# Tethered camera quadcopter

## Who it is for
Event-safety teams, small broadcasters and site managers need a steady view from above for hours, not minutes. They order from our catalogue and have no drone workshop.

## What it must do
- Hover 50 m above a ground unit for 4 hours.
- Lift 0.6 kg of tether besides its camera.
- Give 25 N of full thrust at each rotor for climbing and gusts.
- If tether power fails, leave at least 2 minutes of flight for landing.
- Hold the picture level through 25° of body roll. Look from straight down to 20° above the horizon, and turn 130° to each side.

## Limits
- Take-off mass without tether: 3.4 kg.
- Travels with its propellers fitted in a case 900 × 600 × 250 mm inside.
- Tether attachment bears a 60 N downward snag. The craft need not fly against it.
- Lands on a flat deck. One leg may take the whole weight.
- Works in rain and in air up to 45 °C.
- No tether voltage on metal that can be touched.

## Must fit
- Ground unit: floating 375 V DC, up to 1,200 W, with its own emergency stop.
- Tether end: a 1.5 mm aramid cord, two 2.4 mm cores, and an elbow plug for an M9 × 0.5 panel socket.

## Volume, cost and making
- 100 a year.
- Works cost: €4,500 each.
- We are a small drone builder with a machining and printing shop.
- Tooling for the whole product: €10,000.
- Two assemblers, with 10 hours for each craft.

## Design

**What the brief demands of the craft**

I allow 3.8 kg for the craft, an estimate that is already above target. With the tether, 4.4 kg × 9.81 = 43 N. Full thrust is 4 × 25 = 100 N. The other cases are a 60 N pull on the tether and 37 N on one foot.

**Design decisions**

1. **Fixed arms, folding blades.** One-piece 406 mm propellers don't fit the case: turned fore and aft they make the craft 832 mm long and 750 mm wide, turned sideways 1,106 mm wide. Folding arms would need four hinges, each bearing about 8 N m. Folding blades need only pivots. Folded, the craft measures about 764 × 515 × 221 mm.

2. **Rotor layout.** The front arms run straight out and the rear arms sweep back 45°. Straight rear arms from the same root would put front and rear rotors only 162 mm apart along the body, so their discs would overlap. Swept, their centres are 434 mm apart and the discs clear by 28 mm. No disc covers the hull.

3. **Propeller and motor.** Front rotors carry about 12.4 N each in a hover and rear ones 9.2 N, with the centre of gravity estimated at y = 182.
   - Ideal hover power is the sum of T^1.5 / √(2ρA), with A = 0.129 m²: about 257 W. With about half lost in blades, motors and controllers, I allow 510 W.
   - At 25 N the ideal is 224 W a rotor. The motor's peak of 0.45 N m at 7,000 rpm gives 330 W.
   - Torque in a front hover is about 0.45 × 12.4/25 = 0.22 N m, against 0.25 N m rated.
   - At 350 rpm/V, 0.45 N m takes about 16.5 A. The stator is rated 25 A and the controller 40 A.
   - Larger propellers would save power but need longer arms and motors with more torque.
   - Direct drive needs no gearbox. Two 624 bearings carry each 4 mm shaft. A collar takes the thrust, with an E-clip under it in case its set screw loosens.
   - Rotors 2 and 4 turn the other way and take mirrored blades.

4. **Power conversion outside the hull.** One 1,200 W converter inside would heat the electronics. Two 600 W modules hang under the rear arms, wholly beneath the rotor discs, in finned aluminium cases. Two modules at a full 600 W each, if 93% efficient, would draw 1,290 W, more than the ground unit's 1,200 W. So each converter board holds its input to 1.55 A, by trimming its output voltage down until the battery gives the rest of a peak. The same current flows at both ends of the tether, so with its loss the ground unit gives at most 2 × 1.55 × 375 = 1,163 W. One module alone then gives at most 540 W, less the tether's loss. That isn't shown to supply the hover: to its 510 W come up to 12 V × 2.3 A + 5 V × 2 A = 38 W for the electronics, and the weight of the parachute of change 1. The sum must be redone with them; whatever is missing drains the battery. Potting, PEEK screws and insulating film keep 375 V from the cases.

5. **Battery for peaks and landing.** Four rotors at peak take 1,320 W at their shafts, more than the tether gives. A 22.2 V, 1.8 Ah pack holds 40 Wh. With 80% usable, 32 Wh / (510 + 38) W gives 3.5 minutes. Ideal diodes on the power board join both converters and the pack.

6. **An inner frame takes the loads.** A load-bearing printed hull would need thick walls round every arm. Instead, two 4 mm phenolic plates, 26 mm apart, hold eight aluminium clamp pairs. Phenolic insulates under the controllers and is simply routed.
   - The arms are 20 × 18 mm carbon tube. At the rear outer clamp, 25 N × 319 mm = 8.0 N m. Over a section modulus of 270 mm³ that is 30 MPa.
   - Bonded nylon plugs support the tube ends inside their clamps. Pins in notches set arm length and motor tilt.

7. **Tether pull under the centre of gravity.** A pull at the tail would pitch the craft. A 12 mm aluminium post at y = 182 is bolted to the lower plate and passes through the belly. The cord is tied through its eye. The cores run slack past it, through a rubber grip, to the plug. Beside the 8 mm eye there is about 12 mm² of metal, so 60 N gives 5 MPa.

8. **Pinned legs.** With 37 N at the tip of a foot, 81 mm out, the moment is 3.0 N m. The rear legs stand at 45° to their tubes, so 2.1 N m tries to twist the clamp. Friction in a nylon clamp is not dependable, so two 4 mm pins enter the tube. Each takes about 2.1 / (2 × 0.0095) = 111 N.

9. **Camera gimbal under the nose.** Three direct-drive motors give yaw of ±150°, roll of ±30° and pitch from 115° down to 45° up. When the camera is turned aside, 25° of body roll uses up pitch: it takes 90 + 25 = 115° down and 20 + 25 = 45° up. A range of 90° down to 25° up would fall short by 25° and 20°. At the lower stop the lens clears the yaw arm by about 4 mm. To the side the hull's edge stands only about 43° up, in the middle of that picture, so when the camera looks up, the flight controller must also turn the nose after it, by up to 130° each way; the model doesn't have that yet. Each gimbal motor has 0.015 N m at peak. Rubber balls isolate the gimbal, and two posts catch it if they tear. Leads pass through hollow shafts.

10. **A printed hull with openings for service.** Moulds for a 300 mm hull would use up the tooling money. Sintered nylon with 2.2 mm walls needs none. The roof, chin hatch, belly hatch and battery door open separately. A 40 mm fan blows through the radio's fins and past the power board. Air leaves at the tail and belly.

**How the pieces are made at 100 a year**

- Hull, hatches, legs, leg clamps, saddles, gimbal frame and the small covers, clips and plugs: PA12, nylon powder printing. Inner spaces stay open so that powder pours out.
- Beacon dome: translucent resin, printed.
- Frame plates: phenolic laminate, routed. Corners are rounded for the cutter.
- Clamp halves at the arm roots, motor mounts and converter cases: 6061, milled.
- Motor bases and bells: 6061, turned then milled. Tether post: the same.
- Hub yokes and straps: 7075, milled.
- Shafts: 420 stainless, hardened and ground. Collars, sleeves, spacers and the pitch pin: 303 stainless, turned.
- Blades: PA6-GF30, injection-moulded, 400 of each hand. The tooling money goes here, because thin blades must repeat closely.
- Converter lids: 5052 aluminium, laser-cut. Pivot washers: acetal, laser-cut.
- Power, converter and beacon boards: FR4.
- Bought: tubes, stators, magnet rings, bearings, controllers, converter modules, battery, camera, radio, fan, connectors and fasteners.

**Leads**

- Three phase leads run inside each arm.
- Each rear tube also carries a 375 V pair out and a 25 V pair back. A nylon collar keeps them off the edge of the tube's slot.
- Leads to the hatches, roof and battery have slack loops, so each can be opened and then unplugged.

**Assembly and service**

1. Set the inserts and fit the tether socket, switch and splitter in the tub.
2. Build the lower plate with cradles and controllers, and lower it in. Fit the spacers and tether post, then bond on the upper hull.
3. Build each arm on the bench and slide it in until its notch meets the pin.
4. Fit the upper clamps, upper plate, nuts, legs and flight controller.
5. Add the chin hatch with fan, radio and gimbal, then the roof, the belly hatch with the power board, and the battery.
6. Test without propellers. Fit the balanced propellers last, with two screws each.

**Check against the brief**

| Target | Verdict |
|---|---|
| 50 m hover for 4 h with 0.6 kg of tether | To be tested, with motor and converter temperatures |
| 25 N a rotor | To be tested: the motor's 330 W peak suffices only if the blades reach 68% of the ideal, or 71% in the thinner air at 45 °C; if they don't, the motors need more torque |
| 2 min after power loss | 3.5 min by calculation; to be tested |
| Camera angles | Met by calculation, in 25° of body roll too: roll ±30°, pitch 115° down to 45° up, yaw ±150°. The nose doesn't yet turn after a camera that looks up or aside, so the hull or a leg can stand in its view; see change 4 |
| 3.4 kg | Missed: about 3.8 kg, to be weighed; see change 3 |
| Case 900 × 600 × 250 mm | Met as modelled: about 764 × 515 × 221 mm folded; to be checked again with change 1 |
| 60 N snag | 5 MPa at the eye; the whole path to be tested |
| Weight on one leg | Not shown: each pin presses the tube's 1 mm wall with 111 / (4 × 1) = 28 MPa. What the wall, the nylon clamp and the leg's screw bear must be worked out; a landing test must follow |
| Rain and 45 °C | Missed on the battery alone at full thrust; see change 2. The rest is to be tested; the hull sheds rain but is not sealed |
| No tether voltage on touchable metal | Insulated by design; to be tested on every craft |
| 375 V, 1,200 W, tether end | Tether end met: M9 socket, cord eye and core grip. Power nominally at most 1,163 W, with the tether's loss. That is only 3% below the limit, so the tolerance of the current limits must be worked out, and they are to be tested |
| €4,500, €10,000 tooling, 10 h | Not costed; printed nylon, routed plates and bench-built arms should help, but the parts and both blade moulds must be priced, and the assembly timed, before release |

**Trade-offs and open points**

- At 30° of roll the gimbal clears the deck by only about 13 mm. Rough ground is ruled out.
- When the camera looks sideways, a front leg stands in its view. This stays open: the nose must turn after the camera then too, or the buyer be asked whether the leg may show.
- One power board feeds everything, and losing any rotor loses the craft: accepted only with change 1.
- On the battery alone at full thrust, the power board and the battery's leads run hot: accepted only with change 2.
- The converter module's pin places and trim values must be checked against its data sheet before boards are ordered.

**Changes to come**

The model that follows lacks these. Its release waits for 1, 2 and 4, and for the answer to 3.

1. Add a parachute with its own cell and trigger, which also stops the rotors. Its size and opening height must be worked out; below that height, on the way up or down, nobody may be under the craft, or closer to that spot than its height above the ground.
2. Give the power board and the battery's leads thicker copper, proved, with the battery's plug, by a heat test on the battery alone at full thrust and 45 °C. The copper must be sized for 4 × 16.5 = 66 A to the motors alone, and the thicker leads' way to the battery worked out. An XT60 plug is rated 60 A at most, so the battery needs a larger one, and room for it in the bay.
3. Ask the buyer whether 3.8 kg plus the parachute will do, and redo the load and power sums with it.
4. Make the flight controller turn the nose after a camera that looks up, and after one that looks aside too unless the buyer lets the leg show; then test it.

design.py (build123d, millimetres) builds the pieces and their assembly, and ends with product, the parts list, where each made piece names the folder of its shop programs. Its other words: bodies: what moves as one, the first standing still; joins: how the copies of a body hold; joints: a tree, each at 0 in the pose drawn; holds_by: the pair that keeps a setting, or hand, or load; flexible: thin and springy; stops: copies that meet at the end of a range; cables: drawn only; order: each copy with the way it comes from, and how far; show: about six seconds of the product at work; yearly: how many are made in a year; spec: the ratings, loads, sizes and flows of such a product; drives: what moves each axis; tools: tool points with their payload; balances: it walks, flies, swims or balances. Part 1 of 3:

FILE: design.py
"""Tethered camera quadcopter. The nose points to -y, and the front arms lie along x at y = 0."""
import math
from functools import cache

from build123d import *


# Arms. Stations are measured along an arm from its root, where its axis meets the centre plane.
ARM_Z = 135
TUBE_D, TUBE_BORE = 20, 18
FRONT_REACH, REAR_REACH = 350, 373
REAR_ROOT_Y, SWEEP = 162, 45
FRONT_TUBE_START, REAR_TUBE_START, TUBE_SHORT = 12, 20, 41
FRONT_CLAMPS, REAR_CLAMPS = (20, 46), (26, 50)
FRONT_SOCKET, REAR_SOCKET, SOCKET_D, SOCKET_L = 92, 109, 35, 42
FRONT_LEG, REAR_LEG, SADDLE_STATION = 124, 146, 269
PLUG_L, PLUG_BORE, LEAD_SLOT, COLLAR_T = 38, 14, (17, 11), 1.2
KEY_D, KEY_PLAY, ROOT_KEY_L, MOUNT_KEY_L, PLUG_NOTCH = 2, 0.05, 6, 10, (13, 5)  # pins in notches of the tube's ends set an arm's length and its motor's tilt
SEAL_CORD, SEAL_GROOVE, SEAL_IN = 1.5, (2, 1.2), 3.5  # O-ring 20 x 1.5 in each arm socket, squeezed 20%

# Hull: side outline (y, z)
HALF_W, WALL, EDGE = 60, 2.2, 3.5
NOSE_Y, REAR_Y, CHIN_Z, BELLY_Z = -47, 239, 79, 45
BROW = [(NOSE_Y, 130), (-62, 165), (-56.5, 174)]
RIDGE = [(-45, 179), (-7, 188), (78, 188), (155, 178), (225, 158), (REAR_Y, 141)]
STEP = [(84, BELLY_Z), (50, CHIN_Z)]
OUTLINE = [(NOSE_Y, CHIN_Z), *BROW, *RIDGE, (REAR_Y, 55), (229, BELLY_Z), *STEP]
HULL_ROUNDS = [(BROW[1], 8), (BROW[2], 14), (OUTLINE[0], 4)]
ROOF_HALF, ROOF_T, LEDGE_HALF, LEDGE_T, OPENING_Y = 56, 2.6, 52, 5.6, (-40.5, 219)
GUTTER_W, GUTTER_DEPTH = 2.5, 1.4
SKIRT_HALF, SKIRT_Z, SKIRT_SCREWS = 46, 143, [(-22, 9.5), (22, 9.5)]
TONGUE_W, TONGUE_AT, TONGUE_L = 60, 4.6, 5.5
PRINT_PLAY = 0.3
SEAM_Z = BROW[0][1]  # tub and upper hull meet under the brow and along the line on the flanks
LAP_Y, LAP_H, LAP_T = (24, 188), 5, 1.8
GROOVE = 1.2
ROOF_SLOTS, ROOF_SLOT_L, ROOF_SLOT_W = (-46.5, -31, 0, 31, 46.5), 76, 5
CHEVRONS = [(9, 38.5, 51), (30, 27.5, 57), (49, 17, 65)]  # apex, half span, ends
DECK_SLOT_X, DECK_SLOT_L = 27, 63
FLANK_LINES = [((-9, 171), (68, 128)), ((60, 165), (126, 128)), ((135, 156), (184, 128)), ((104, 101), (194, 52)), ((168, 100), (232, 62))]
FLANK_LINE_W, FLANK_LINE_DEPTH = 4.5, 0.9
GILL_Y, GILL_PITCH, GILL_Z, GILL_OUT, GILL_W = 94, 57.5, 118, 2.5, 3.5  # three accessory points a side, each closed by its screw
GILL_RIBS = [((-24, 7), (-24, 18)), ((-13, -1), (-13, 9)), ((-13, 12), (1, 12)), ((-6, 5), (7, 5))]  # about the screw
GILL_GROOVE = ((-56, 10), (-30, 10))
PANEL_W, PANEL_H, PANEL_Z, PANEL_T, PANEL_SINK = 108, 42, 106, 2, 3
WAVES, WAVE_PITCH, WAVE_BAND = 7, 14.5, 12
LAMP_AT = (136, 63)
BEACON_Y, BEACON_W, BEACON_H, DOME_R, DOME_RISE, BEACON_RIBS = 28, 50, 7.5, 19, 6, 44
BEACON_POST_X, BEACON_POST_H, BEACON_BOARD_D = 10.5, 6, 29
DOME_SEAT_R, DOME_SPIGOT, DOME_CORD, DOME_GROOVE = 18, 4.8, 2, (2.7, 1.6)  # O-ring 32 x 2, squeezed 20%
ANTENNA_AT = [(-34.5, 21), (34.5, 21)]
ANTENNA_D, ANTENNA_L, SMA_D = 8, 38, 6.35  # SMA bulkhead, 1/4-36

# Inner frame and equipment
PLATE_T, PLATE_GAP, PLATE_HALF, PLATE_Y = 4, 26, 51, (-22, 216)
LOWER_Z, UPPER_Z = ARM_Z - PLATE_GAP / 2 - PLATE_T, ARM_Z + PLATE_GAP / 2
CLAMP_W, CLAMP_T, CLAMP_GAP, BOLT_Y = 34, 8, 1, 13.5
SPACERS = [(x, y) for y in (52, 140) for x in (-45, 45)]
WIRE_WINDOW_Y, POWER_WINDOW_Y, WINDOW_W = 90, 158.5, 60
SERVICE_WINDOWS = [(25, 64), (120, 161)]  # in the upper plate, over the motors' plugs
ESC_SIZE, ESCS = (26, 46, 9), [(19, 53), (-19, 53), (-19, 127), (19, 127)]
ESC_PLUG, ESC_PLUG_Y, ESC_POLE_PITCH = (13.5, 5.5, 17), 19.5, 3.5  # MR30 socket with its plug, upright
ANCHOR_Y, ANCHOR_D, ANCHOR_L, ANCHOR_EYE, ANCHOR_FLAT_L, ANCHOR_FLAT_T = 182, 12, 94, 87, 15, 3
BOARD_T = 1.6
HATCH_Y, HATCH_SIZE, HATCH_WAY, HATCH_T, HATCH_POST_H = 126, (112, 82), (91, 75), 2.5, 10
HATCH_SCREWS = [(x, y) for y in (-33, 33) for x in (-51, 51)]
POWER_AT, POWER_SIZE, POWER_PATTERN = (0, HATCH_Y, BELLY_Z + HATCH_POST_H), (88, 72), 30.5  # 30.5 square M3 stack pattern
POWER_PORTS = {"converter 3": (-33, 31), "converter 4": (-9, 31), "battery": (14.5, 32), "esc 1": (27, -30), "esc 2": (-27, -30), "esc 3": (-9, -30), "esc 4": (9, -30),
               "controller": (-39.5, -22), "thermistor": (-39.5, 13), **{name: (39, 7.5 * k - 29) for k, name in enumerate(("gimbal", "radio", "fan", "beacon", "lamp", "switch"))}}
BULLET_PITCH = 8  # 4 mm bullet plugs, a pin on one pole and a socket on the other
BATTERY_SIZE, BATTERY_Y, BATTERY_Z, BAY_SIZE = (105, 35, 42), 200, 64, (106, 46)
BAY_PAD = (90, 8, BAY_SIZE[1] - BATTERY_SIZE[2])  # foam over the pack, which lets it swell
XT60_AT, XT60_SIZE, SENSE_AT, SENSE_SIZE, TAB_SIZE, TAB_Z = (22, 28), (16, 16, 8), (-22, 28), (6, 8, 4.5), (20, 17, 1.5), 5.5
DOOR_SIZE, DOOR_Z, DOOR_T, DOOR_SCREWS = (113, 64), BATTERY_Z + BAY_SIZE[1] / 2, 2.5, [(x, z) for z in (-27.5, 27.5) for x in (-40, 40)]
GASKET_SIZE, GASKET_T, GASKET_SEAT = (110.6, 50), 2, 1.3  # closed-cell foam round the bay, squeezed 35%
SWITCH_Z, SOCKET_AT, SOCKET_BACK, ELBOW, PLUG_KEY = 124.5, (48, 17), 18, (17, 11), (3.9, 1.5)
SPLITTER_SIZE, SPLITTER_AT, SPLITTER_PITCH, HV_PLUG = (12, 36, 12), (112, 100), 12, (7, 16)  # its plugs pass the saddles, the tube plugs and the socket's nut
CLIP_AT, CLIP_REACH, CLIP_W, CLIP_T, CLIP_R, CLIP_PEG, CLIP_BORE = (51, 173), 21, 10, 5, 5.5, 9, 6.8
CORE_D, CORE_PITCH, HV_D, LV_D = 2.4, 2.8, 1.8, 3.2  # the tether's cores, and the converters' 22 AWG and 14 AWG leads
FC_SIZE, FC_Y, FC_PAD = (39, 54, 17), 92, 4
CHIN_SIZE, CHIN_WAY, CHIN_SCREWS = (108, 84), (91, 79), [(x, y) for y in (-33, 33) for x in (-50, 50)]
FAN_AT, FAN_SIZE, FAN_BORE, FAN_HUB, FAN_PATTERN = (-21, 16), (40, 40, 10), 38, 20, 32  # 40 mm fan
VENT_W, VENT_PITCH, VENT_Y = 3, 7, (194, 224)
RADIO_SIZE, RADIO_FINS, GNSS_SIZE, GIMBAL_BOX, GIMBAL_BOX_AT = (44, 40, 12), 6, (25, 25, 9), (36, 30, 7), (24, 18)

# Legs: outline (outward, up) about the post's centre line
LEG_T, POST_W, LEG_SHOULDER, FOOT_L, FOOT_H, KNEE_H, STRUT_INSIDE = 16, 14, 111, 81, 16, 7, 68
SPIGOT_AF, SPIGOT_H = 12.5, 8
LEG_SLOT_W, STRUT_SLOTS, FOOT_SLOTS = 5, (16, 36, 56), (11.5, 36.5)
LEG_CLAMP_L, SADDLE_L, CAP_CROWN, CAP_SEAT, CAP_SCREW_IN, GUSSET = 28, 38, 14.5, 5, 4, (7, 16)
LEG_PIN, LEG_PIN_X, LEG_PIN_Z = (4, 10), 10, -17.5  # two pins in holes of the tube keep a leg from swinging

# Motor mount, about the motor axis at the height of the tube axis
SLEEVE_X, SLEEVE_R, SEAT_Z, SEAT_R, TRAY_HALF, TRAY_Z, TRAY_END = (-64, -39), 13, 4, 22, 14, -7, 25
SLEEVE_SLOTS, SLEEVE_SLOT_W, SLEEVE_SLOT_Y = [-58 + 5 * k for k in range(4)], 2.5, 8
LUG_HALF, LUG_Z, LUG_SCREW_Z, LUG_SCREWS, SLIT = 5.5, -17, -13.6, (-58, -46), 1.2
WINDOW_HALF, WINDOW_CORNER, WINDOW_END, RELIEF_D, POCKET_HALF, POCKET_X = 9.5, 3, -13, 11.5, 12.2, (-13.5, 23)
SLEEVE_BORE, SLEEVE_STOP_D, MOTOR_PCD, MOUNT_KEY = 20.02, 17, 25, (-52, -3)
COVER_SCREW_X, COVER_SCREW_Z, COVER_T, DRAIN_W, DRAIN_Z = 10, -4.4, 1.2, 10, -2

# Motor, from the seat upward
MOTOR_R, FOOT_T, RIM_Z, POST_R, POST_TOP, DISH_R, SHOULDER_R = 25, 5, 8.3, 8, 19, 23.5, 9.5
SHAFT_D, SHAFT_Z, SHAFT_FLAT, SHAFT_HEAD_D, SHAFT_PRESS = 4, (-7, 30.2), 0.4, 4.8, 0.02
BEARING_D, BEARING_W, BEARING_Z, BEARING_STOP_D = 13, 5, (1, 14), 11  # 624 ZZ
BEARING_SEAT_D = BEARING_D - 0.01  # pressed to a shoulder, with retaining compound for when the base is hot
STACK_Z, STATOR_R, TEETH, POLES, MAGNET_R, RING_R, RING_TOP = (9, 19), 20.5, 24, 22, (20.8, 23), 24.6, 20.5
TOOTH_R, TOOTH_SIZE = 15.4, (8.6, 2.2)  # the teeth carry the magnets' flux without saturating
BASE_WINDOW_R, BASE_WINDOW_D = 16.5, 8.5
BELL_TOP, BELL_WEB, BELL_LIP, BOSS_R, BOSS_Z, NOSE_R = 23.5, 21.6, 21.5, 9, (20, 29), 3.2
BELL_WINDOWS, BELL_WINDOW_ENDS = 20, ((11.4, 1.1), (17.8, 1.9))
COLLAR_D, COLLAR_Z, SET_SCREW_Z = 10, (-4.8, 0.5), -2.3
E_CLIP, E_GROOVE_Z = (3.2, 7, 0.6), (-5.5, -4.85)  # DIN 6799 3.2 under the collar: it bears the thrust if the set screw comes loose

# Propeller
PROP_R, PIVOT_R, HUB_W, YOKE_T, ROOT_T, WASHER_T, STRAP_T, STRAP_SINK = 203, 19, 12, 2.5, 4, 0.5, 3.5, 1
HUB_BLOCK, HUB_SCREW_R, HUB_SEAT, HUB_WAY_D, PILOT_H, SLEEVE_D, TANG_L = 21, 6, 4.2, 6, 1.5, 5, 6.2
PIVOT_CORD, PIVOT_SQUEEZED = 1.5, 1.2  # an O-ring 5 x 1.5 presses washers and root together with about 30 N
FORK = ROOT_T + 2 * WASHER_T + PIVOT_SQUEEZED
BLADE_Z = BOSS_Z[1] + YOKE_T + WASHER_T + ROOT_T / 2
STRAP_Z = BOSS_Z[1] + YOKE_T + FORK
FOLD = (-108, 97)
PROP_ANGLES = (90, 92, 45, 134)
# distance from the pivot, chord ahead of and behind the axis, pitch angle, thickness, camber
BLADE_ROWS = [(4, 5, 5, 0, 3.6, 0), (8, 6, 6.4, 2, 3.6, 0), (12, 8.6, 11, 8, 3.5, 0.3), (17, 10.8, 15.6, 12, 3.3, 0.7), (23, 12, 18.6, 14, 3.1, 1), (31, 12.4, 18.4, 14.5, 3, 1.1),
              (42, 12.6, 16.8, 14.5, 2.8, 1.1), (57, 12.9, 14.6, 13.5, 2.6, 1.1), (77, 13.1, 12.2, 12, 2.4, 1), (100, 13.1, 9.8, 10.5, 2.1, 0.9), (124, 12.7, 7.8, 9, 1.9, 0.8),
              (146, 11.9, 6.2, 8, 1.7, 0.7), (163, 10.9, 5, 7.3, 1.5, 0.6), (175, 9.5, 4.2, 6.8, 1.3, 0.5), (PROP_R - PIVOT_R, 7, 3.6, 6.5, 1.2, 0.4)]
TRAILING_EDGE = 0.5

# Converter, about the middle of its underside
CASE_L, CASE_W, CASE_H, CASE_Z, LID_T = 144, 34, 33, 71, 3
FINS, FIN_PITCH, FIN_T, FIN_OUT, FIN_H = 20, 5.5, 2.2, 2.8, 29
CASE_FLOOR, CASE_ROOM, CASE_CORNER, PORT_W, PORT_Z, PORT_END = 3, (114, 30), 4.5, 14, 6, 69
CASE_BOSS_X, CASE_BOSS_D, CASE_THREAD, MODULE_SIZE = 35, 7, 7, (47.9, 22.8, 7.2)  # Vicor 4623 ChiP
PAD_T, PAD_SQUEEZED, FILM_SIZE = 1, 0.8, (36, 24, 0.5)
CASE_BOSS_Z = CASE_FLOOR + PAD_SQUEEZED + MODULE_SIZE[2]
CONVERTER_BOARD, CONVERTER_PORTS = (108, 27), {"in": (49, 0), "out": (-47, 0)}
# its nine pins as x, y and hole: +IN, TR, EN, FT and -IN, then +OUT, -OUT, +OUT and -OUT
MODULE_ROW = 23.2
MODULE_PINS = [(MODULE_ROW, y, d) for y, d in ((8, 2), (1.38, 1.5), (-1.38, 1.5), (-4.13, 1.5), (-8, 2))] + [(-MODULE_ROW, y, 2) for y in (8.25, 2.75, -2.75, -8.25)]
CONVERTER_WIRES = {"in": (7.8, 1.75), "out": (7.2, 3)}  # pitch and hole of the soldered leads
LID_SCREWS = [(x, y) for x in (-61, 61) for y in (-11, 11)]
SADDLE_SCREWS = [(x, y) for x in (-13, 13) for y in (-11.5, 11.5)]
GROMMET_X, GROMMET_HOLE, GROMMET_SIZE, BOOT_X, BOOT_HOLE, BOOT_SIZE, TUNNEL = 35, 8, (16, 8), -53, 11, (17, 5), (15, 12)
LEAD_WEB, POTTING_Z = 0.6, 25

# Gimbal, about the crossing of roll and pitch
GIMBAL_AT, YAW_Y = (0, -34, 35), 10
GM_R, GM_H, GM_SCREW, GM_WALL, GM_BORE = 9, 10, 5.5, 2.5, 3.4  # motor 18 x 10, hollow shaft
CAMERA_W, LENS_D, LENS_Y, CAMERA_ROOM, BACK_T, BACK_SCREW_Z = 24, 18, -19, 7.7, 1.5, 9.7
YOKE_HALF, YOKE_H, ROLL_Y, YAW_Z, YAW_ARM_T, POD_X = 26, 11, 23.5, 26.5, 3.5, 13
POD_R, POD_END, POD_COVER = 9.4, 27, (16, 0.5)
YOKE_LEAD_X, POD_BORE, PIN_D, PIN_BORE, PIN_L = 20.4, 9.02, 3.98, 3, 8  # a 684 bearing is bonded in the pod and on the pin
DAMPERS, DAMPER_H, DAMPER_NECK, DAMPER_LIP, GIMBAL_PLATE_T = [(x, y) for y in (-11, 11) for x in (-16, 16)], 12, 5, 7.5, 2
CATCH_X, CATCH_D, CATCH_PLAY, CATCH_FALL, CATCH_WASHER = 14.2, 6, 1.5, 2, (12, 3.2, 1)  # two anti-drop posts, which touch nothing in flight
YAW_RANGE, ROLL_RANGE, PITCH_RANGE, OVERRUN = (-150, 150), (-30, 30), (-115, 45), 3  # lugs stop each axis just past its range
STOP_R, STOP_GAP, PEG_AT, PEG_HALF = (10, 13), 0.8, -135, 8
GIMBAL_PLATE_Z = CHIN_Z - GIMBAL_AT[2] - DAMPER_H - GIMBAL_PLATE_T

UP = (Align.CENTER, Align.CENTER, Align.MIN)
DOWN = (Align.CENTER, Align.CENTER, Align.MAX)
FLIP = Rot(180, 0, 0)
ARMS = [Pos(0, 0, ARM_Z), Pos(0, 0, ARM_Z) * Rot(0, 0, 180), Pos(0, REAR_ROOT_Y, ARM_Z) * Rot(0, 0, 180 - SWEEP), Pos(0, REAR_ROOT_Y, ARM_Z) * Rot(0, 0, SWEEP)]
MOUTHS = [arm * Pos(s, 0, 0) * Rot(0, 90, 0) for arm, s in zip(ARMS, [FRONT_SOCKET] * 2 + [REAR_SOCKET] * 2)]
REACHES = [FRONT_REACH] * 2 + [REAR_REACH] * 2
ROOT_CLAMPS = [arm * Pos(s, 0, 0) for arm, stations in zip(ARMS, [FRONT_CLAMPS] * 2 + [REAR_CLAMPS] * 2) for s in stations]
ROOT_BOLTS = [tuple((clamp * Pos(0, y, 0)).position)[:2] for clamp in ROOT_CLAMPS for y in (-BOLT_Y, BOLT_Y)]
MOTOR_SCREWS = [(MOTOR_PCD / 2 * math.cos(math.radians(a)), MOTOR_PCD / 2 * math.sin(math.radians(a))) for a in (45, 135, 225, 315)]


def both(a):
    return [(-a, 0), (a, 0)]


def square(a, b):
    return [(x, y) for y in (-b, b) for x in (-a, a)]


def facet(a, b):
    """The plane of the hull's facet from a to b: x across, y along it, z outward."""
    return Plane((0, *a), x_dir=(1, 0, 0), z_dir=(0, a[1] - b[1], b[0] - a[0]))


def inset(points, depths):
    """The hull's outline with each edge moved inward by its depth."""
    lines = []
    for a, b, depth in zip(points, points[1:] + points[:1], depths):
        ny, nz = (a[1] - b[1]) / math.dist(a, b), (b[0] - a[0]) / math.dist(a, b)
        lines.append((ny, nz, ny * a[0] + nz * a[1] - depth))
    return [((p[2] * q[1] - q[2] * p[1]) / (p[0] * q[1] - q[0] * p[1]), (p[0] * q[2] - q[0] * p[2]) / (p[0] * q[1] - q[0] * p[1])) for p, q in zip(lines[-1:] + lines, lines)]


def outline(points, plane=Plane.XY):
    """A closed polygon on a plane, facing along the plane's normal."""
    turn = sum(a[0] * b[1] - b[0] * a[1] for a, b in zip(points, [*points[1:], points[0]]))
    with BuildSketch(plane) as sketch:
        Polygon(*(points if turn > 0 else points[::-1]), align=None)
    return sketch.sketch


def strokes(lines, width, plane):
    """Round-ended strokes from point to point."""
    with BuildSketch(plane) as sketch:
        for a, b in lines:
            with Locations(((a[0] + b[0]) / 2, (a[1] + b[1]) / 2)):
                SlotCenterToCenter(math.dist(a, b), width, rotation=math.degrees(math.atan2(b[1] - a[1], b[0] - a[0])))
    return sketch.sketch


def sector(radii, angles, plane):
    """A piece of a ring, between two radii and two angles."""
    with BuildSketch(plane) as sketch:
        Circle(radii[1])
        Circle(radii[0], mode=Mode.SUBTRACT)
        Polygon((0, 0), *[(2 * radii[1] * math.cos(math.radians(a)), 2 * radii[1] * math.sin(math.radians(a))) for a in sorted(angles)], align=None, mode=Mode.INTERSECT)
    return sketch.sketch


POWER_HOLES = square(POWER_PATTERN / 2, POWER_PATTERN / 2)
FACETS = [facet(a, b) for a, b in zip(RIDGE, RIDGE[1:])]
FACET_L = [math.dist(a, b) for a, b in zip(RIDGE, RIDGE[1:])]
STEP_FACE = facet(*STEP)
REAR_FACE = Plane((0, REAR_Y, 0), x_dir=(-1, 0, 0), z_dir=(0, 1, 0))
NOSE_FACE = Plane((0, NOSE_Y, 0), x_dir=(1, 0, 0), z_dir=(0, -1, 0))
YAW_AT = (GIMBAL_AT[0], GIMBAL_AT[1] + YAW_Y)
FAN_SCREWS = square(FAN_PATTERN / 2, FAN_PATTERN / 2)
GILLS = [(GILL_Y + k * GILL_PITCH, GILL_Z) for k in range(3)]
GILL_POINTS = [Pos(side * (HALF_W + GILL_OUT), *p) * Rot(0, 90 * side, 0) for side in (-1, 1) for p in GILLS]
CATCH_TOP = CHIN_Z + WALL + CATCH_FALL


# ---------------------------------------------------------------- body


def roof_band(half, skirt_half, depth, above=0):
    """The strip of the hull's top that the roof takes up."""
    outer, inner = (inset(RIDGE + [(RIDGE[0][0], 100)], [d] * 5 + [0, 0])[:6] for d in (-above, depth))
    front = [tuple(FACETS[0].from_local_coords((0, ROOF_HALF - half, z)))[1:] for z in (above, -depth)]
    with BuildPart() as band:
        extrude(outline([front[0], *outer[1:], *inner[:0:-1], front[1]], Plane.YZ), half, both=True)
        split(bisect_by=Plane.XY.offset(SKIRT_Z + ROOF_HALF - half), keep=Keep.TOP)
        with Locations(*[(x, REAR_Y, RIDGE[4][1] - 3.5) for x in (-skirt_half - 10, skirt_half + 10)]):
            Box(20, 60, 40, align=DOWN, mode=Mode.SUBTRACT)
    return band.part


def hull_room():
    corners = [p for p in OUTLINE if p != BROW[-1]]
    depths = [LEDGE_T if p in RIDGE[:-1] or p == BROW[1] else WALL for p in corners]
    inside = HALF_W - WALL
    with BuildPart() as room:
        loft([outline(inset(corners, [d + more for d in depths]), Plane.YZ.offset(x)) for x, more in ((-inside, WALL), (WALL - inside, 0), (inside - WALL, 0), (inside, WALL))], ruled=True)
        with Locations(NOSE_FACE.location * Pos(0, SEAM_Z + 3, 0)):  # the nose frame stays solid
            Box(2 * HALF_W, PANEL_Z, PANEL_SINK + PANEL_T + 2, align=(Align.CENTER, Align.MAX, Align.MAX), mode=Mode.SUBTRACT)
    return room.part


def gill_lines(bars):
    """Bars along a flank, repeated about each accessory point."""
    return [[(at[0] + y, at[1] + z) for y, z in bar] for at in GILLS for bar in bars]


def gutter():
    """Under the roof's front and side edges."""
    top, floor = (inset(RIDGE + [(RIDGE[0][0], 100)], [d] * 4 + [-1, 0, 0])[1:5] for d in (ROOF_T / 2, ROOF_T + GUTTER_DEPTH))
    front = [tuple(FACETS[0].from_local_coords((0, 0, -d)))[1:] for d in (ROOF_T / 2, ROOF_T + GUTTER_DEPTH)]
    with BuildPart() as channel:
        for x in (-ROOF_HALF, ROOF_HALF - GUTTER_W):
            extrude(outline([front[0], *top, *floor[::-1], front[1]], Plane.YZ.offset(x)), GUTTER_W)
        with Locations(FACETS[0].location * Pos(0, 0, -ROOF_T)):
            Box(2 * HALF_W + 2, GUTTER_W, GUTTER_DEPTH, align=(Align.CENTER, Align.MIN, Align.MAX))
    return channel.part


@cache
def whole_hull():
    bay_x, bay_top = BAY_SIZE[0] / 2, BATTERY_Z + BAY_SIZE[1]
    with BuildPart() as hull:
        with BuildSketch(Plane.YZ) as side:
            Polygon(*OUTLINE[::-1], align=None)
            for corner, radius in HULL_ROUNDS:
                fillet(side.vertices().sort_by_distance(corner)[0], radius)
        extrude(amount=HALF_W, both=True)
        chamfer([e for side in hull.faces().filter_by(Axis.X) for e in side.edges()], EDGE)
        # panel lines and ribs on the flanks
        for side in (-1, 1):
            flank = Plane.YZ.offset(side * HALF_W)
            extrude(strokes(FLANK_LINES + gill_lines([GILL_GROOVE]), FLANK_LINE_W, flank), -side * FLANK_LINE_DEPTH, mode=Mode.SUBTRACT)
            extrude(strokes(gill_lines(GILL_RIBS), GILL_W, flank.offset(-side * FLANK_LINE_DEPTH)), side * (FLANK_LINE_DEPTH + GILL_OUT))
        # arm sockets
        with Locations(*MOUTHS):
            Cone(SOCKET_D / 2, SOCKET_D / 2 - 1, 1, align=DOWN)
            with Locations((0, 0, -1)):
                Cylinder(SOCKET_D / 2, SOCKET_L, align=DOWN)
        add(hull_room(), mode=Mode.SUBTRACT)
        with Locations(*MOUTHS):
            Cylinder(TUBE_D / 2 + PRINT_PLAY, 50, align=DOWN, mode=Mode.SUBTRACT)
            Cone(TUBE_D / 2, TUBE_D / 2 + 0.8, 0.8, align=DOWN, mode=Mode.SUBTRACT)
            with Locations((0, 0, -SEAL_IN)):
                Cylinder(TUBE_D / 2 + SEAL_GROOVE[1], SEAL_GROOVE[0], mode=Mode.SUBTRACT)
        # roof opening, its rebate, and the seat of its tongue and screws
        with Locations(*[FACETS[4].location * Pos(*p, -ROOF_T) for p in SKIRT_SCREWS]):
            Cylinder(4, 8, align=DOWN)
            Cylinder(2, 6.5, align=DOWN, mode=Mode.SUBTRACT)
        with Locations((0, OPENING_Y[0], 150)):
            Box(2 * LEDGE_HALF, OPENING_Y[1] - OPENING_Y[0], 50, align=(Align.CENTER, Align.MIN, Align.MIN), mode=Mode.SUBTRACT)
        add(roof_band(ROOF_HALF, SKIRT_HALF, ROOF_T, 1), mode=Mode.SUBTRACT)
        add(gutter(), mode=Mode.SUBTRACT)
        with Locations(FACETS[0].location * Pos(0, TONGUE_AT, -LEDGE_T + PRINT_PLAY)):
            Box(TONGUE_W + 1, 2 * TONGUE_L + 2, 6, align=DOWN, mode=Mode.SUBTRACT)
        # nose frame
        with Locations(NOSE_FACE.location * Pos(0, PANEL_Z, 0)):
            Box(PANEL_W, PANEL_H, PANEL_SINK + PANEL_T, align=DOWN, mode=Mode.SUBTRACT)
            Box(PANEL_W - 12, PANEL_H - 12, 10, align=DOWN, mode=Mode.SUBTRACT)
        extrude(strokes([((-20, 5), (20, 5))], 2, facet(*BROW[:2])), -0.8, mode=Mode.SUBTRACT)
        # bosses of the accessory points, and the lamp's hole
        with Locations(*GILL_POINTS):
            Cylinder(4, 7.5, align=DOWN)
            Cylinder(2, 6.5, align=DOWN, mode=Mode.SUBTRACT)
        with Locations(Pos(HALF_W, *LAMP_AT) * Rot(0, 90, 0)):
            Cylinder(2.6, 6, mode=Mode.SUBTRACT)
        # brackets for the lower plate
        for x, y in SPACERS:
            wall = math.copysign(HALF_W - WALL + 0.5, x)
            toe = x - math.copysign(4.5, x)
            extrude(outline([(wall, LOWER_Z), (toe, LOWER_Z), (toe, LOWER_Z - 8), (wall, LOWER_Z - 20)], Plane.XZ.offset(-y)), 4.5, both=True)
        with Locations(*[(*p, LOWER_Z) for p in SPACERS]):
            Cylinder(2, 6.5, align=DOWN, mode=Mode.SUBTRACT)
        # way in for the power board, and the bosses of its hatch and of the tether clip
        with BuildSketch(Plane.XY.offset(BELLY_Z)), Locations((0, HATCH_Y)):
            RectangleRounded(*HATCH_WAY, 4)
        extrude(amount=WALL, mode=Mode.SUBTRACT)
        with Locations(*[(x, HATCH_Y + y, BELLY_Z) for x, y in HATCH_SCREWS], (*CLIP_AT, BELLY_Z)):
            Cylinder(4.5, 7, align=UP)
            Cylinder(2, 7, align=UP, mode=Mode.SUBTRACT)
        with Locations((CLIP_AT[0] - CLIP_PEG, CLIP_AT[1], BELLY_Z)):
            Cylinder(2 + PRINT_PLAY / 2, WALL, align=UP, mode=Mode.SUBTRACT)
        # rebate and bosses of the chin hatch, which lies flush
        with Locations((0, NOSE_Y + 4, CHIN_Z + WALL)):
            Box(2 * (HALF_W - WALL) + 0.6, CHIN_SIZE[1] / 2 - NOSE_Y, WALL, align=(Align.CENTER, Align.MIN, Align.MIN))
        for size, depth in ((CHIN_SIZE, WALL), (CHIN_WAY, 2 * WALL)):
            with BuildSketch(Plane.XY.offset(CHIN_Z)):
                RectangleRounded(*size, 4)
            extrude(amount=depth, mode=Mode.SUBTRACT)
        with Locations((0, 0, CHIN_Z + WALL)), Locations(*CHIN_SCREWS):
            Cylinder(4.2, 7, align=UP)
            Cylinder(2, 7, align=UP, mode=Mode.SUBTRACT)
        # battery bay and the bosses of its door
        with Locations((0, REAR_Y - 2, BATTERY_Z - 2)):
            Box(2 * bay_x + 3.2, REAR_Y - BATTERY_Y, bay_top - BATTERY_Z + 3.6, align=(Align.CENTER, Align.MAX, Align.MIN))
            Box(2 * (HALF_W - WALL) + 0.6, REAR_Y - BATTERY_Y, 2, align=(Align.CENTER, Align.MAX, Align.MIN))
        with Locations((0, BATTERY_Y, BATTERY_Z)):
            Box(2 * bay_x, 50, bay_top - BATTERY_Z, align=(Align.CENTER, Align.MIN, Align.MIN), mode=Mode.SUBTRACT)
        with Locations((0, BATTERY_Y - 5, BATTERY_Z + 6)):
            Box(84, 31, bay_top - BATTERY_Z - 3, align=(Align.CENTER, Align.MIN, Align.MIN), mode=Mode.SUBTRACT)
        with Locations(REAR_FACE.location * Pos(0, DOOR_Z, 0)), Locations(*DOOR_SCREWS):
            Cylinder(4, 8, align=DOWN)
            Cylinder(2, 6.5, align=DOWN, mode=Mode.SUBTRACT)
        # the fan's air leaves under rain hoods in the tail and through the belly, which these slots also drain
        for z in (SWITCH_Z, 2 * SEAM_Z - SWITCH_Z):
            extrude(strokes([((s * 13, z), (s * 40, z)) for s in (-1, 1)], VENT_W, REAR_FACE), -WALL - 1, mode=Mode.SUBTRACT)
            for x in (-43, 10):
                extrude(outline([(REAR_Y, z + 2), (REAR_Y + 4, z), (REAR_Y + 4, z + 1.4), (REAR_Y, z + 4.5)], Plane.YZ.offset(x)), 33)
        extrude(strokes([[(k * VENT_PITCH, y) for y in VENT_Y] for k in range(-6, 7)], VENT_W, Plane.XY.offset(BELLY_Z)), WALL, mode=Mode.SUBTRACT)
        # holes for switch, tether socket and anchor
        with Locations(REAR_FACE.location * Pos(0, SWITCH_Z, 0)):
            Cylinder(3.15, 6, mode=Mode.SUBTRACT)
        with Locations(STEP_FACE.location * Pos(*SOCKET_AT)):
            Cylinder(4.65, 6, mode=Mode.SUBTRACT)
        with Locations((0, ANCHOR_Y, BELLY_Z)):
            Cylinder(ANCHOR_D / 2 + 0.3, 6, mode=Mode.SUBTRACT)
    return hull.part


def make_tub():
    whole, inside = whole_hull(), HALF_W - WALL
    with BuildPart() as tub:
        add(whole)
        split(bisect_by=Plane.XY.offset(SEAM_Z), keep=Keep.BOTTOM)
        with Locations(*MOUTHS), Locations((0, 0, 1)):
            Cylinder(SOCKET_D / 2 + PRINT_PLAY, SOCKET_L + 2, align=DOWN, mode=Mode.SUBTRACT)
        # laps that locate the upper hull
        face, back = inside - PRINT_PLAY / 2, inside - LAP_T
        lap = [(inside + 0.5, SEAM_Z - LAP_H - LAP_T), (inside + 0.5, SEAM_Z - 1), (face, SEAM_Z - 1), (face, SEAM_Z + LAP_H - 1), (face - 0.6, SEAM_Z + LAP_H), (back, SEAM_Z + LAP_H), (back, SEAM_Z - LAP_H)]
        for side in (-1, 1):
            extrude(outline([(side * x, z) for x, z in lap], Plane.XZ.offset(-LAP_Y[1])), LAP_Y[1] - LAP_Y[0])
    return tub.part


def make_upper_hull():
    whole = whole_hull()
    with BuildPart() as upper:
        with Locations((0, 0, SEAM_Z)):
            Box(4 * HALF_W, 4 * REAR_Y, SEAM_Z, align=UP)
        with Locations(*MOUTHS), Locations((0, 0, 1)):
            Cylinder(SOCKET_D / 2 + PRINT_PLAY / 2, SOCKET_L + 2, align=DOWN)
        add(whole, mode=Mode.INTERSECT)
    return upper.part


@cache
def make_roof():
    with BuildPart() as roof:
        add(roof_band(ROOF_HALF - PRINT_PLAY, SKIRT_HALF - PRINT_PLAY, ROOF_T))
        # tongue, locating ribs and beacon bosses
        hook = [(0, -1), (5, -1), (5, -LEDGE_T - 2), (0.6 - TONGUE_L, -LEDGE_T - 2), (-TONGUE_L, -LEDGE_T - 0.8), (1 - TONGUE_L, -LEDGE_T + 0.1), (0, -LEDGE_T + 0.1)]
        extrude(outline([tuple(FACETS[0].from_local_coords((0, TONGUE_AT + y, z)))[1:] for y, z in hook], Plane.YZ), TONGUE_W / 2, both=True)
        for face, length in zip(FACETS[1:3], FACET_L[1:3]):
            with Locations(face.location * Pos(0, length / 2, -2)), Locations(*both(LEDGE_HALF - PRINT_PLAY - 0.8)):
                Box(1.6, length - 8, 5, align=DOWN)
        with Locations((0, BEACON_Y, RIDGE[1][1])):
            with Locations(*both(BEACON_POST_X)):
                Cylinder(3.6, 7, align=DOWN)
                Cylinder(1.75, 7, align=DOWN, mode=Mode.SUBTRACT)
            Cylinder(4.5, 8, mode=Mode.SUBTRACT)
        # slots, chevrons and panel seams
        middle = FACET_L[1] / 2
        reach = (ROOF_SLOT_L - ROOF_SLOT_W) / 2
        slots = [((x, middle - reach if x else BEACON_Y - RIDGE[1][0] + BEACON_W / 2 + 4), (x, middle + reach)) for x in ROOF_SLOTS]
        extrude(strokes(slots, ROOF_SLOT_W, FACETS[1]), -GROOVE, mode=Mode.SUBTRACT)
        extrude(strokes([((0, apex), (side * half, end)) for apex, half, end in CHEVRONS for side in (-1, 1)], 4, FACETS[2]), -GROOVE, mode=Mode.SUBTRACT)
        extrude(strokes([((x, 5), (x, 5 + DECK_SLOT_L)) for x in (-DECK_SLOT_X, DECK_SLOT_X)], 3, FACETS[3]), -GROOVE, mode=Mode.SUBTRACT)
        with Locations(*[(0, *p) for p in RIDGE[1:4]]):
            Box(2 * HALF_W, 0.8, 1, mode=Mode.SUBTRACT)
        with Locations(FACETS[3].location), Locations(*ANTENNA_AT):
            Cylinder(3.25, 8, mode=Mode.SUBTRACT)
        with Locations(FACETS[4].location), Locations(*SKIRT_SCREWS):
            Cylinder(1.7, 8, mode=Mode.SUBTRACT)
    return roof.part


def make_nose_panel():
    half = WAVES * WAVE_PITCH / 2
    with BuildPart() as panel:
        Box(PANEL_W - 2 * PRINT_PLAY, PANEL_H - 2 * PRINT_PLAY, PANEL_T, align=UP)
        with BuildSketch(Plane.XY.offset(PANEL_T)):
            with BuildLine():
                for side in (-1, 1):
                    Spline(*[(-half + k * WAVE_PITCH / 2, side * (WAVE_BAND / 2 + (1.2 if k % 2 else -1.2))) for k in range(2 * WAVES + 1)], tangents=((1, 0), (1, 0)))
                    Line((side * half, 1.2 - WAVE_BAND / 2), (side * half, WAVE_BAND / 2 - 1.2))
            make_face()
            with Locations((0, PANEL_H / 2 - 2.5), (0, 2.5 - PANEL_H / 2)):
                Rectangle(PANEL_W - 3, 2)
        extrude(amount=2, dir=(0, 0, 1))
    return panel.part


def gasket_sketch():
    with BuildSketch() as gasket:
        RectangleRounded(*GASKET_SIZE, 2.5)
        RectangleRounded(*[size - 2 * PRINT_PLAY for size in BAY_SIZE], 2, mode=Mode.SUBTRACT)
    return gasket.sketch


def make_battery_door():
    rim, tab = [size - 2 * PRINT_PLAY for size in BAY_SIZE], (0, BATTERY_Z + TAB_Z - DOOR_Z)
    reach = BATTERY_Y + BATTERY_SIZE[1] + TAB_SIZE[1] - REAR_Y + 1
    with BuildPart() as door:
        with BuildSketch():
            RectangleRounded(*DOOR_SIZE, 5)
            with Locations(*DOOR_SCREWS):
                Circle(1.7, mode=Mode.SUBTRACT)
        extrude(amount=DOOR_T)
        chamfer(door.faces().sort_by(Axis.Z)[-1].outer_wire().edges(), 1)
        extrude(gasket_sketch(), GASKET_SEAT, mode=Mode.SUBTRACT)
        with BuildSketch():
            RectangleRounded(*rim, 2)
            RectangleRounded(rim[0] - 4, rim[1] - 4, 1, mode=Mode.SUBTRACT)
        extrude(amount=-2)
        # a pocket takes the battery's pull tab
        with BuildSketch(), Locations(tab):
            SlotOverall(TAB_SIZE[0] + 10, 9.6)
        extrude(amount=reach + 1.6)
        chamfer(door.faces().sort_by(Axis.Z)[-1].edges(), 0.8)
        with BuildSketch(), Locations(tab):
            SlotOverall(TAB_SIZE[0] + 6.4, 6)
        extrude(amount=reach, mode=Mode.SUBTRACT)
    return door.part


def make_chin_hatch():  # it carries the gimbal and its controller, and the radio on its fan
    with BuildPart() as hatch:
        with BuildSketch():
            RectangleRounded(*[size - 2 * PRINT_PLAY for size in CHIN_SIZE], 3.7)
            with Locations(FAN_AT):
                Circle(FAN_BORE / 2, mode=Mode.SUBTRACT)
                Circle(FAN_HUB / 2)
                Rectangle(FAN_BORE + 2, 1.5)
                with GridLocations(VENT_W + 1.2, 1, 9, 1):
                    Rectangle(1.2, FAN_BORE + 2)
                with Locations(*FAN_SCREWS):
                    Circle(1.7, mode=Mode.SUBTRACT)
            with Locations(*CHIN_SCREWS):
                Circle(1.7, mode=Mode.SUBTRACT)
            with Locations(YAW_AT):
                Circle(7, mode=Mode.SUBTRACT)
                with Locations(*DAMPERS):
                    Circle(DAMPER_NECK / 2, mode=Mode.SUBTRACT)
                with Locations(*both(CATCH_X)):
                    Circle(CATCH_D / 2 + CATCH_PLAY, mode=Mode.SUBTRACT)
        extrude(amount=WALL)
        with BuildSketch(Plane.XY.offset(WALL)):  # ribs on each side of the gimbal and behind it
            with Locations(*both(CHIN_WAY[0] / 2 - 1.3)):
                Rectangle(1.6, CHIN_WAY[1] - 9)
            with Locations((0, FAN_AT[1] - FAN_SIZE[1] / 2 - 2)):
                Rectangle(CHIN_WAY[0] - 2, 1.6)
        extrude(amount=3.5)
    return hatch.part


def make_belly_hatch():  # it carries the power board
    rim = [size - 2 * PRINT_PLAY for size in HATCH_WAY]
    with BuildPart() as hatch:
        with BuildSketch():
            RectangleRounded(*HATCH_SIZE, 5)
            with Locations(*HATCH_SCREWS):
                Circle(1.7, mode=Mode.SUBTRACT)
        extrude(amount=-HATCH_T)
        chamfer(hatch.faces().sort_by(Axis.Z)[0].outer_wire().edges(), 1)
        with BuildSketch():
            RectangleRounded(*rim, 3.7)
            RectangleRounded(rim[0] - 4, rim[1] - 4, 1.7, mode=Mode.SUBTRACT)
        extrude(amount=4)
        chamfer(hatch.faces().sort_by(Axis.Z)[-1].outer_wire().edges(), 0.8)
        with Locations((0, 0, HATCH_POST_H)), Locations(*POWER_HOLES):
            Cylinder(3.7, HATCH_POST_H, align=DOWN)
            Cylinder(2, 6.5, align=DOWN, mode=Mode.SUBTRACT)
    return hatch.part


def make_beacon_base():
    with BuildPart() as base:
        with BuildSketch():
            with PolarLocations(DOME_R + 7, BEACON_RIBS, 180 / BEACON_RIBS):
                Rectangle(15, 1.4)
            Rectangle(BEACON_W - 6, BEACON_W - 6, mode=Mode.INTERSECT)
        extrude(amount=BEACON_H)
        Cone(DOME_R + 21, DOME_R + 0.5, BEACON_H, align=UP, mode=Mode.INTERSECT)
        with BuildSketch():
            RectangleRounded(BEACON_W, BEACON_W, 2)
        extrude(amount=2)
        with BuildSketch():
            RectangleRounded(BEACON_W, BEACON_W, 2)
            Rectangle(BEACON_W - 3.6, BEACON_W - 3.6, mode=Mode.SUBTRACT)
        extrude(amount=3.4)
        Cylinder(DOME_R + 0.8, BEACON_H, align=UP)
        with Locations((0, 0, 2)):
            Cylinder(DOME_SEAT_R, BEACON_H, align=UP, mode=Mode.SUBTRACT)
        with Locations((0, 0, BEACON_H)):
            Cone(DOME_SEAT_R, DOME_SEAT_R + 0.5, 1, align=DOWN, mode=Mode.SUBTRACT)
        with Locations(*both(BEACON_POST_X)):
            Cylinder(3, BEACON_POST_H, align=UP)
            Cylinder(1.45, BEACON_POST_H, align=UP, mode=Mode.SUBTRACT)
        Cylinder(4.5, 6, mode=Mode.SUBTRACT)
    return base.part


def make_dome():
    spigot, root, inside = DOME_SEAT_R - PRINT_PLAY, DOME_SEAT_R - DOME_GROOVE[1], DOME_R - 2.2
    bore, upper, lower = root - 1.2, (DOME_GROOVE[0] - DOME_SPIGOT) / 2, -(DOME_GROOVE[0] + DOME_SPIGOT) / 2
    with BuildPart() as dome:
        with BuildSketch(Plane.XZ):
            with BuildLine():
                Polyline((inside, DOME_RISE), (inside, inside - bore), (bore, 0), (bore, -DOME_SPIGOT), (spigot - 0.3, -DOME_SPIGOT), (spigot, lower), (root, lower), (root, upper), (spigot, upper),
                         (spigot, 0), (DOME_R, 0), (DOME_R, DOME_RISE))
                CenterArc((0, DOME_RISE), DOME_R, 0, 90)
                CenterArc((0, DOME_RISE), inside, 0, 90)
                Line((0, DOME_RISE + inside), (0, DOME_RISE + DOME_R))
            make_face()
        revolve(axis=Axis.Z)
    return dome.part


def make_tether_clip():
    with BuildPart() as clip:
        with BuildSketch(Plane.XZ):
            with Locations((CLIP_REACH, 0)):
                Rectangle(CLIP_REACH + CLIP_PEG + 4, CLIP_T, align=(Align.MAX, Align.MAX))
            with Locations((CLIP_REACH, -CLIP_R)):
                Circle(CLIP_R)
                Circle(CLIP_BORE / 2, mode=Mode.SUBTRACT)
                Polygon((-1, 0), (-1, -4.2), (-2, -6), (2, -6), (1, -4.2), (1, 0), align=None, mode=Mode.SUBTRACT)  # the cores are pushed in from below, then their sleeve
        extrude(amount=CLIP_W / 2, both=True)
        Cylinder(1.7, CLIP_T, align=DOWN, mode=Mode.SUBTRACT)
        with Locations((-CLIP_PEG, 0)):
            Cylinder(2, WALL, align=UP)
        chamfer(clip.edges().sort_by(Axis.Z)[-1], 0.5)
    return clip.part


# ---------------------------------------------------------------- inner frame


def plate_sketch():
    with BuildSketch() as plate:
        with Locations((0, sum(PLATE_Y) / 2)):
            RectangleRounded(2 * PLATE_HALF, PLATE_Y[1] - PLATE_Y[0], 4)
        with Locations(*ROOT_BOLTS, *SPACERS):
            Circle(1.7, mode=Mode.SUBTRACT)
        RectangleRounded(22, 30, 4, mode=Mode.SUBTRACT)
        with Locations((0, 205)):
            RectangleRounded(26, 12, 4, mode=Mode.SUBTRACT)
    return plate.sketch


def make_lower_plate():
    with BuildPart() as plate:
        with BuildSketch():
            add(plate_sketch())
            with Locations((0, WIRE_WINDOW_Y)):
                RectangleRounded(WINDOW_W + 4, 24, 11, mode=Mode.SUBTRACT)
            with Locations((0, POWER_WINDOW_Y)):
                SlotOverall(WINDOW_W, 13, mode=Mode.SUBTRACT)
            with Locations((0, ANCHOR_Y)):
                Circle(2.75, mode=Mode.SUBTRACT)
            with Locations(*ESCS), Locations(*both(ESC_SIZE[0] / 2 + 1.25)):
                SlotOverall(7, 2.5, rotation=90, mode=Mode.SUBTRACT)
        extrude(amount=PLATE_T)
    return plate.part


def make_upper_plate():
    with BuildPart() as plate:
        with BuildSketch():
            add(plate_sketch())
            for front, back in SERVICE_WINDOWS:
                with Locations((0, (front + back) / 2)):
                    RectangleRounded(WINDOW_W, back - front, 10, mode=Mode.SUBTRACT)
        extrude(amount=PLATE_T)
    return plate.part


def make_root_clamp(hole=3.4):
    with BuildPart() as clamp:
        with BuildSketch(Plane.YZ) as section:
            with Locations((0, CLAMP_GAP / 2)):
                Rectangle(CLAMP_W, (PLATE_GAP - CLAMP_GAP) / 2, align=(Align.CENTER, Align.MIN))
            Circle(TUBE_D / 2, mode=Mode.SUBTRACT)
            chamfer(section.vertices().group_by(Axis.Y)[-1], 0.5)
        extrude(amount=CLAMP_T / 2, both=True)
        with Locations((0, -BOLT_Y), (0, BOLT_Y)):
            Cylinder(hole / 2, PLATE_GAP, mode=Mode.SUBTRACT)
    return clamp.part


def make_root_cradle():
    """The lower half: tapped, so that its bolts hold it on the lower plate and stand as studs for the upper half and plate."""
    with BuildPart() as cradle:
        add(make_root_clamp(3))
        Cylinder((KEY_D + KEY_PLAY) / 2, PLATE_GAP, mode=Mode.SUBTRACT)
    return cradle.part


def make_tether_anchor():
    with BuildPart() as anchor:
        Cylinder(ANCHOR_D / 2, ANCHOR_L, align=DOWN)
        chamfer(anchor.edges().filter_by(GeomType.CIRCLE), 0.5)
        Cylinder(2.5, 14, align=DOWN, mode=Mode.SUBTRACT)
        with Locations(*[(0, side * (ANCHOR_FLAT_T / 2 + 5), -ANCHOR_L) for side in (-1, 1)]):
            Box(ANCHOR_D, 10, ANCHOR_FLAT_L, align=UP, mode=Mode.SUBTRACT)
        with Locations((0, 0, -ANCHOR_EYE)):
            Cylinder(GROMMET_HOLE / 2, ANCHOR_D, rotation=(90, 0, 0), mode=Mode.SUBTRACT)
    return anchor.part


# ---------------------------------------------------------------- arms and legs


def make_tube(start, reach, key, leg, lead_slot=None):
    """From the station where it starts, with notches and holes for the pins of its cradle, motor mount and leg."""
    length, wide = reach - TUBE_SHORT - start, KEY_D + KEY_PLAY
    with BuildPart() as tube:
        with BuildSketch(Plane.YZ):
            Circle(TUBE_D / 2)
            Circle(TUBE_BORE / 2, mode=Mode.SUBTRACT)
        extrude(amount=length)
        chamfer(tube.edges().filter_by(GeomType.CIRCLE).group_by(SortBy.RADIUS)[-1], 0.5)
        with BuildSketch():
            SlotCenterToCenter(2 * (key - start), wide)
            with Locations((length, MOUNT_KEY[1])):
                SlotCenterToCenter(-2 * (MOUNT_KEY[0] + TUBE_SHORT) + 1, wide)
            with Locations((leg - start, 0)), Locations(*both(LEG_PIN_X)):
                Circle(LEG_PIN[0] / 2 + KEY_PLAY)
            if lead_slot:
                with Locations((lead_slot - start, 0)):
                    SlotOverall(*LEAD_SLOT)
        extrude(amount=-TUBE_D, mode=Mode.SUBTRACT)
    return tube.part


def make_tube_plug():
    with BuildPart() as plug:
        with BuildSketch(Plane.YZ):
            Circle((TUBE_BORE - PRINT_PLAY) / 2)
            Circle(PLUG_BORE / 2, mode=Mode.SUBTRACT)
        extrude(amount=PLUG_L)
        chamfer(plug.edges().filter_by(GeomType.CIRCLE), 0.4)
        Box(*PLUG_NOTCH, TUBE_D, align=(Align.MIN, Align.CENTER, Align.MAX), mode=Mode.SUBTRACT)
    return plug.part

def make_leg():
    half, strut = POST_W / 2, FOOT_L + KNEE_H
    with BuildPart() as leg:
        with BuildSketch(Plane.XZ) as side:
            Polygon((0, 0), (FOOT_L, 0), (FOOT_L, KNEE_H), (half, strut - half), (half, LEG_SHOULDER), (-half, LEG_SHOULDER), (-half, STRUT_INSIDE + half), (STRUT_INSIDE - FOOT_H, FOOT_H), (0, FOOT_H), align=None)
            fillet(side.vertices().sort_by_distance((STRUT_INSIDE - FOOT_H, FOOT_H))[0], 8)
            fillet(side.vertices().sort_by_distance((-half, STRUT_INSIDE + half))[0], 12)
            fillet(side.vertices().sort_by_distance((half, strut - half))[0], 3)
            fillet([v for v in side.vertices() if v.Y < KNEE_H + 1], 1.5)
            with Locations((0, 92)):
                SlotOverall(25, LEG_SLOT_W, rotation=90, mode=Mode.SUBTRACT)
            with Locations(*[(u, (strut + STRUT_INSIDE) / 2 - 1 - u) for u in STRUT_SLOTS]):
                SlotOverall(23, LEG_SLOT_W, rotation=-45, mode=Mode.SUBTRACT)
            with Locations(*[(u, FOOT_H / 2) for u in FOOT_SLOTS]):
                SlotOverall(18, LEG_SLOT_W, mode=Mode.SUBTRACT)
        extrude(amount=LEG_T / 2, both=True)
        chamfer([e for face in leg.faces().filter_by(Axis.Y) for e in face.edges()], 0.6)
        with BuildSketch(Plane.XY.offset(LEG_SHOULDER)):  # the octagon sets the leg straight or at 45 degrees
            RegularPolygon(SPIGOT_AF / 2, 8, major_radius=False, rotation=22.5)
        extrude(amount=SPIGOT_H)
        chamfer(leg.faces().sort_by(Axis.Z)[-1].edges(), 0.5)
        with Locations((0, 0, LEG_SHOULDER + SPIGOT_H)):
            Cylinder(2.5, 9, align=DOWN, mode=Mode.SUBTRACT)
    return leg.part


def cap_screws(length):
    return square(length / 2 - CAP_SCREW_IN, BOLT_Y)


def make_cap(length):
    """The upper half of a leg clamp or a saddle."""
    with BuildPart() as cap:
        with BuildSketch(Plane.YZ) as section:
            Polygon((-CLAMP_W / 2, CLAMP_GAP / 2), (CLAMP_W / 2, CLAMP_GAP / 2), (CLAMP_W / 2, 6), (6, CAP_CROWN), (-6, CAP_CROWN), (-CLAMP_W / 2, 6), align=None)
            fillet(section.vertices().group_by(Axis.Y)[-1], 14)
            Circle(TUBE_D / 2, mode=Mode.SUBTRACT)
        extrude(amount=length / 2, both=True)
        with Locations((0, 0, CAP_SEAT)), Locations(*cap_screws(length)):
            Cylinder(1.45, 12, mode=Mode.SUBTRACT)
            Cylinder(2.5, 12, align=UP, mode=Mode.SUBTRACT)
    return cap.part


def make_leg_cap():
    return make_cap(LEG_CLAMP_L)


def make_saddle_cap():
    return make_cap(SADDLE_L)


def make_leg_clamp():
    mouth, depth = LEG_SHOULDER - ARM_Z, 17.5
    with BuildPart() as clamp:
        with Locations((0, 0, -CLAMP_GAP / 2)):
            Box(LEG_CLAMP_L, CLAMP_W, depth, align=DOWN)
        chamfer(clamp.edges().group_by(Axis.Z)[0], 1)
        with Locations((0, 0, mouth)):
            Cone(10.8, 12.8, -mouth - depth - CLAMP_GAP / 2, align=UP)
        with BuildSketch(Plane.XY.offset(mouth)):
            RegularPolygon((SPIGOT_AF + PRINT_PLAY) / 2, 8, major_radius=False, rotation=22.5)
        extrude(amount=SPIGOT_H, mode=Mode.SUBTRACT)
        Cylinder(TUBE_D / 2, LEG_CLAMP_L, rotation=(0, 90, 0), mode=Mode.SUBTRACT)
        Cylinder(2.25, -mouth, align=DOWN, mode=Mode.SUBTRACT)
        Cylinder(4.2, -mouth - SPIGOT_H - 3, align=DOWN, mode=Mode.SUBTRACT)
        with Locations(*cap_screws(LEG_CLAMP_L)):
            Cylinder(1.75, 7.5, align=DOWN, mode=Mode.SUBTRACT)
        with Locations(*both(LEG_PIN_X)):
            Cylinder(LEG_PIN[0] / 2 + KEY_PLAY, -LEG_PIN_Z, align=DOWN, mode=Mode.SUBTRACT)
    return clamp.part


def make_motor_mount():
    with BuildPart() as mount:
        with BuildSketch(Plane.XY.offset(TRAY_Z)) as tray:
            Polygon((SLEEVE_X[1], -SLEEVE_R), (-SEAT_R, -TRAY_HALF), (TRAY_END, -TRAY_HALF), (TRAY_END, TRAY_HALF), (-SEAT_R, TRAY_HALF), (SLEEVE_X[1], SLEEVE_R), align=None)
            fillet(tray.vertices().group_by(Axis.X)[-1], 3)
        extrude(amount=-TRAY_Z)
        with BuildSketch() as seat:
            add(tray.sketch_local)
            Circle(SEAT_R)
            necks = [v for v in seat.vertices() if abs(math.hypot(v.X, v.Y) - SEAT_R) < 0.01 and abs(abs(v.Y) - TRAY_HALF) < 0.01]
            fillet(necks, 8)
        extrude(amount=SEAT_Z)
        with BuildSketch():
            with Locations((SLEEVE_X[1], 0)):
                RectangleRounded(-SEAT_R + 2 - SLEEVE_X[1], 2 * WINDOW_HALF, WINDOW_CORNER, align=(Align.MIN, Align.CENTER))
            with Locations((WINDOW_END, 0)):
                RectangleRounded(16, 10, 3, align=(Align.MAX, Align.CENTER))
            Circle(RELIEF_D / 2)
            with Locations(*MOTOR_SCREWS):
                Circle(1.7)
        extrude(amount=10, both=True, mode=Mode.SUBTRACT)
        with BuildSketch():
            with Locations((sum(POCKET_X) / 2, 0)):
                RectangleRounded(POCKET_X[1] - POCKET_X[0], 2 * POCKET_HALF, 3)
        extrude(amount=TRAY_Z, mode=Mode.SUBTRACT)
        with Locations((TRAY_END, 0, DRAIN_Z)):
            Box(10, DRAIN_W, -TRAY_Z, align=DOWN, mode=Mode.SUBTRACT)
        with Locations((0, 0, COVER_SCREW_Z)), Locations(*both(COVER_SCREW_X)):
            Cylinder(1.2, 2 * TRAY_HALF, rotation=(90, 0, 0), mode=Mode.SUBTRACT)
        # slit sleeve with its lugs
        with BuildSketch(Plane.YZ.offset(SLEEVE_X[0])) as sleeve:
            Circle(SLEEVE_R)
            Rectangle(2 * LUG_HALF, -LUG_Z, align=(Align.CENTER, Align.MAX))
            fillet([v for v in sleeve.vertices() if abs(abs(v.X) - LUG_HALF) < 0.01 and v.Y > LUG_Z + 1], 3.2)
            chamfer(sleeve.vertices().group_by(Axis.Y)[0], 0.5)
            Rectangle(SLIT, -LUG_Z, align=(Align.CENTER, Align.MAX), mode=Mode.SUBTRACT)
        extrude(amount=SLEEVE_X[1] - SLEEVE_X[0])
        with Locations(Pos(-TUBE_SHORT, 0, 0) * Rot(0, 90, 0)):
            Cylinder(SLEEVE_BORE / 2, 30, align=DOWN, mode=Mode.SUBTRACT)
        # the leads' way runs on through the window's corners, so that no thin edge stands in it
        with Locations(Plane.YZ.offset(SLEEVE_X[1] + WINDOW_CORNER)):
            Cylinder(SLEEVE_STOP_D / 2, 30, align=DOWN, mode=Mode.SUBTRACT)
        with Locations(*[(x, side * (SLEEVE_SLOT_Y + 5)) for x in SLEEVE_SLOTS for side in (-1, 1)]):
            Box(SLEEVE_SLOT_W, 10, 2 * SLEEVE_R, mode=Mode.SUBTRACT)
        with Locations(*[Pos(x, 0, LUG_SCREW_Z) * Rot(-90, 0, 0) for x in LUG_SCREWS]):
            Cylinder(1.25, 2 * LUG_HALF + 4, mode=Mode.SUBTRACT)
            Cylinder(1.45, LUG_HALF + 2, align=UP, mode=Mode.SUBTRACT)
            with Locations((0, 0, LUG_HALF - 1)):
                Cylinder(2.5, 10, align=UP, mode=Mode.SUBTRACT)
        with Locations(MOUNT_KEY):
            Cylinder((KEY_D + KEY_PLAY) / 2, -LUG_Z, align=DOWN, mode=Mode.SUBTRACT)
    return mount.part


def make_tray_cover():  # it closes the tray under the motor's screws and clip
    half = POCKET_HALF - PRINT_PLAY / 2
    with BuildPart() as cover:
        with BuildSketch(Plane.XY.offset(TRAY_Z)) as floor, Locations((sum(POCKET_X) / 2, 0)):
            RectangleRounded(POCKET_X[1] - POCKET_X[0] - 2 * PRINT_PLAY, 2 * half, 3)
        extrude(amount=COVER_T)
        with BuildSketch(Plane.XY.offset(TRAY_Z)):
            with Locations(*square(COVER_SCREW_X, half - 2.5)):
                Rectangle(6, 5)
            add(floor.sketch_local, mode=Mode.INTERSECT)
        extrude(amount=2 * (COVER_SCREW_Z - TRAY_Z))
        with Locations((0, 0, COVER_SCREW_Z)), Locations(*both(COVER_SCREW_X)):
            Cylinder(0.85, 2 * TRAY_HALF, rotation=(90, 0, 0), mode=Mode.SUBTRACT)
    return cover.part


# ---------------------------------------------------------------- motor


def make_motor_base():
    seat, stop = BEARING_SEAT_D / 2, BEARING_STOP_D / 2
    section = [(seat + 0.3, 0), (SEAT_R, 0), (MOTOR_R, RIM_Z - 2.3), (MOTOR_R, RIM_Z), (DISH_R, RIM_Z), (DISH_R, FOOT_T), (SHOULDER_R, FOOT_T), (SHOULDER_R, STACK_Z[0]), (POST_R, STACK_Z[0]),
               (POST_R, POST_TOP - 0.3), (POST_R - 0.3, POST_TOP), (seat + 0.3, POST_TOP), (seat, POST_TOP - 0.3), (seat, BEARING_Z[1]), (stop, BEARING_Z[1]), (stop, BEARING_Z[0] + BEARING_W), (seat, BEARING_Z[0] + BEARING_W), (seat, 0.3)]
    with BuildPart() as base:
        revolve(outline(section, Plane.XZ), Axis.Z)
        with PolarLocations(BASE_WINDOW_R, 4):
            Cylinder(BASE_WINDOW_D / 2, FOOT_T, align=UP, mode=Mode.SUBTRACT)
        with Locations(*MOTOR_SCREWS):
            Cylinder(1.5, FOOT_T, align=UP, mode=Mode.SUBTRACT)
    return base.part


def bell_window():
    (inner, small), (outer, large) = BELL_WINDOW_ENDS
    lean = math.asin((large - small) / (outer - inner))
    with BuildSketch() as window:
        for at, radius in BELL_WINDOW_ENDS:
            with Locations((at, 0)):
                Circle(radius)
        Polygon(*[(at - radius * math.sin(lean), side * radius * math.cos(lean)) for at, radius, side in ((inner, small, -1), (outer, large, -1), (outer, large, 1), (inner, small, 1))], align=None)
    return window.sketch
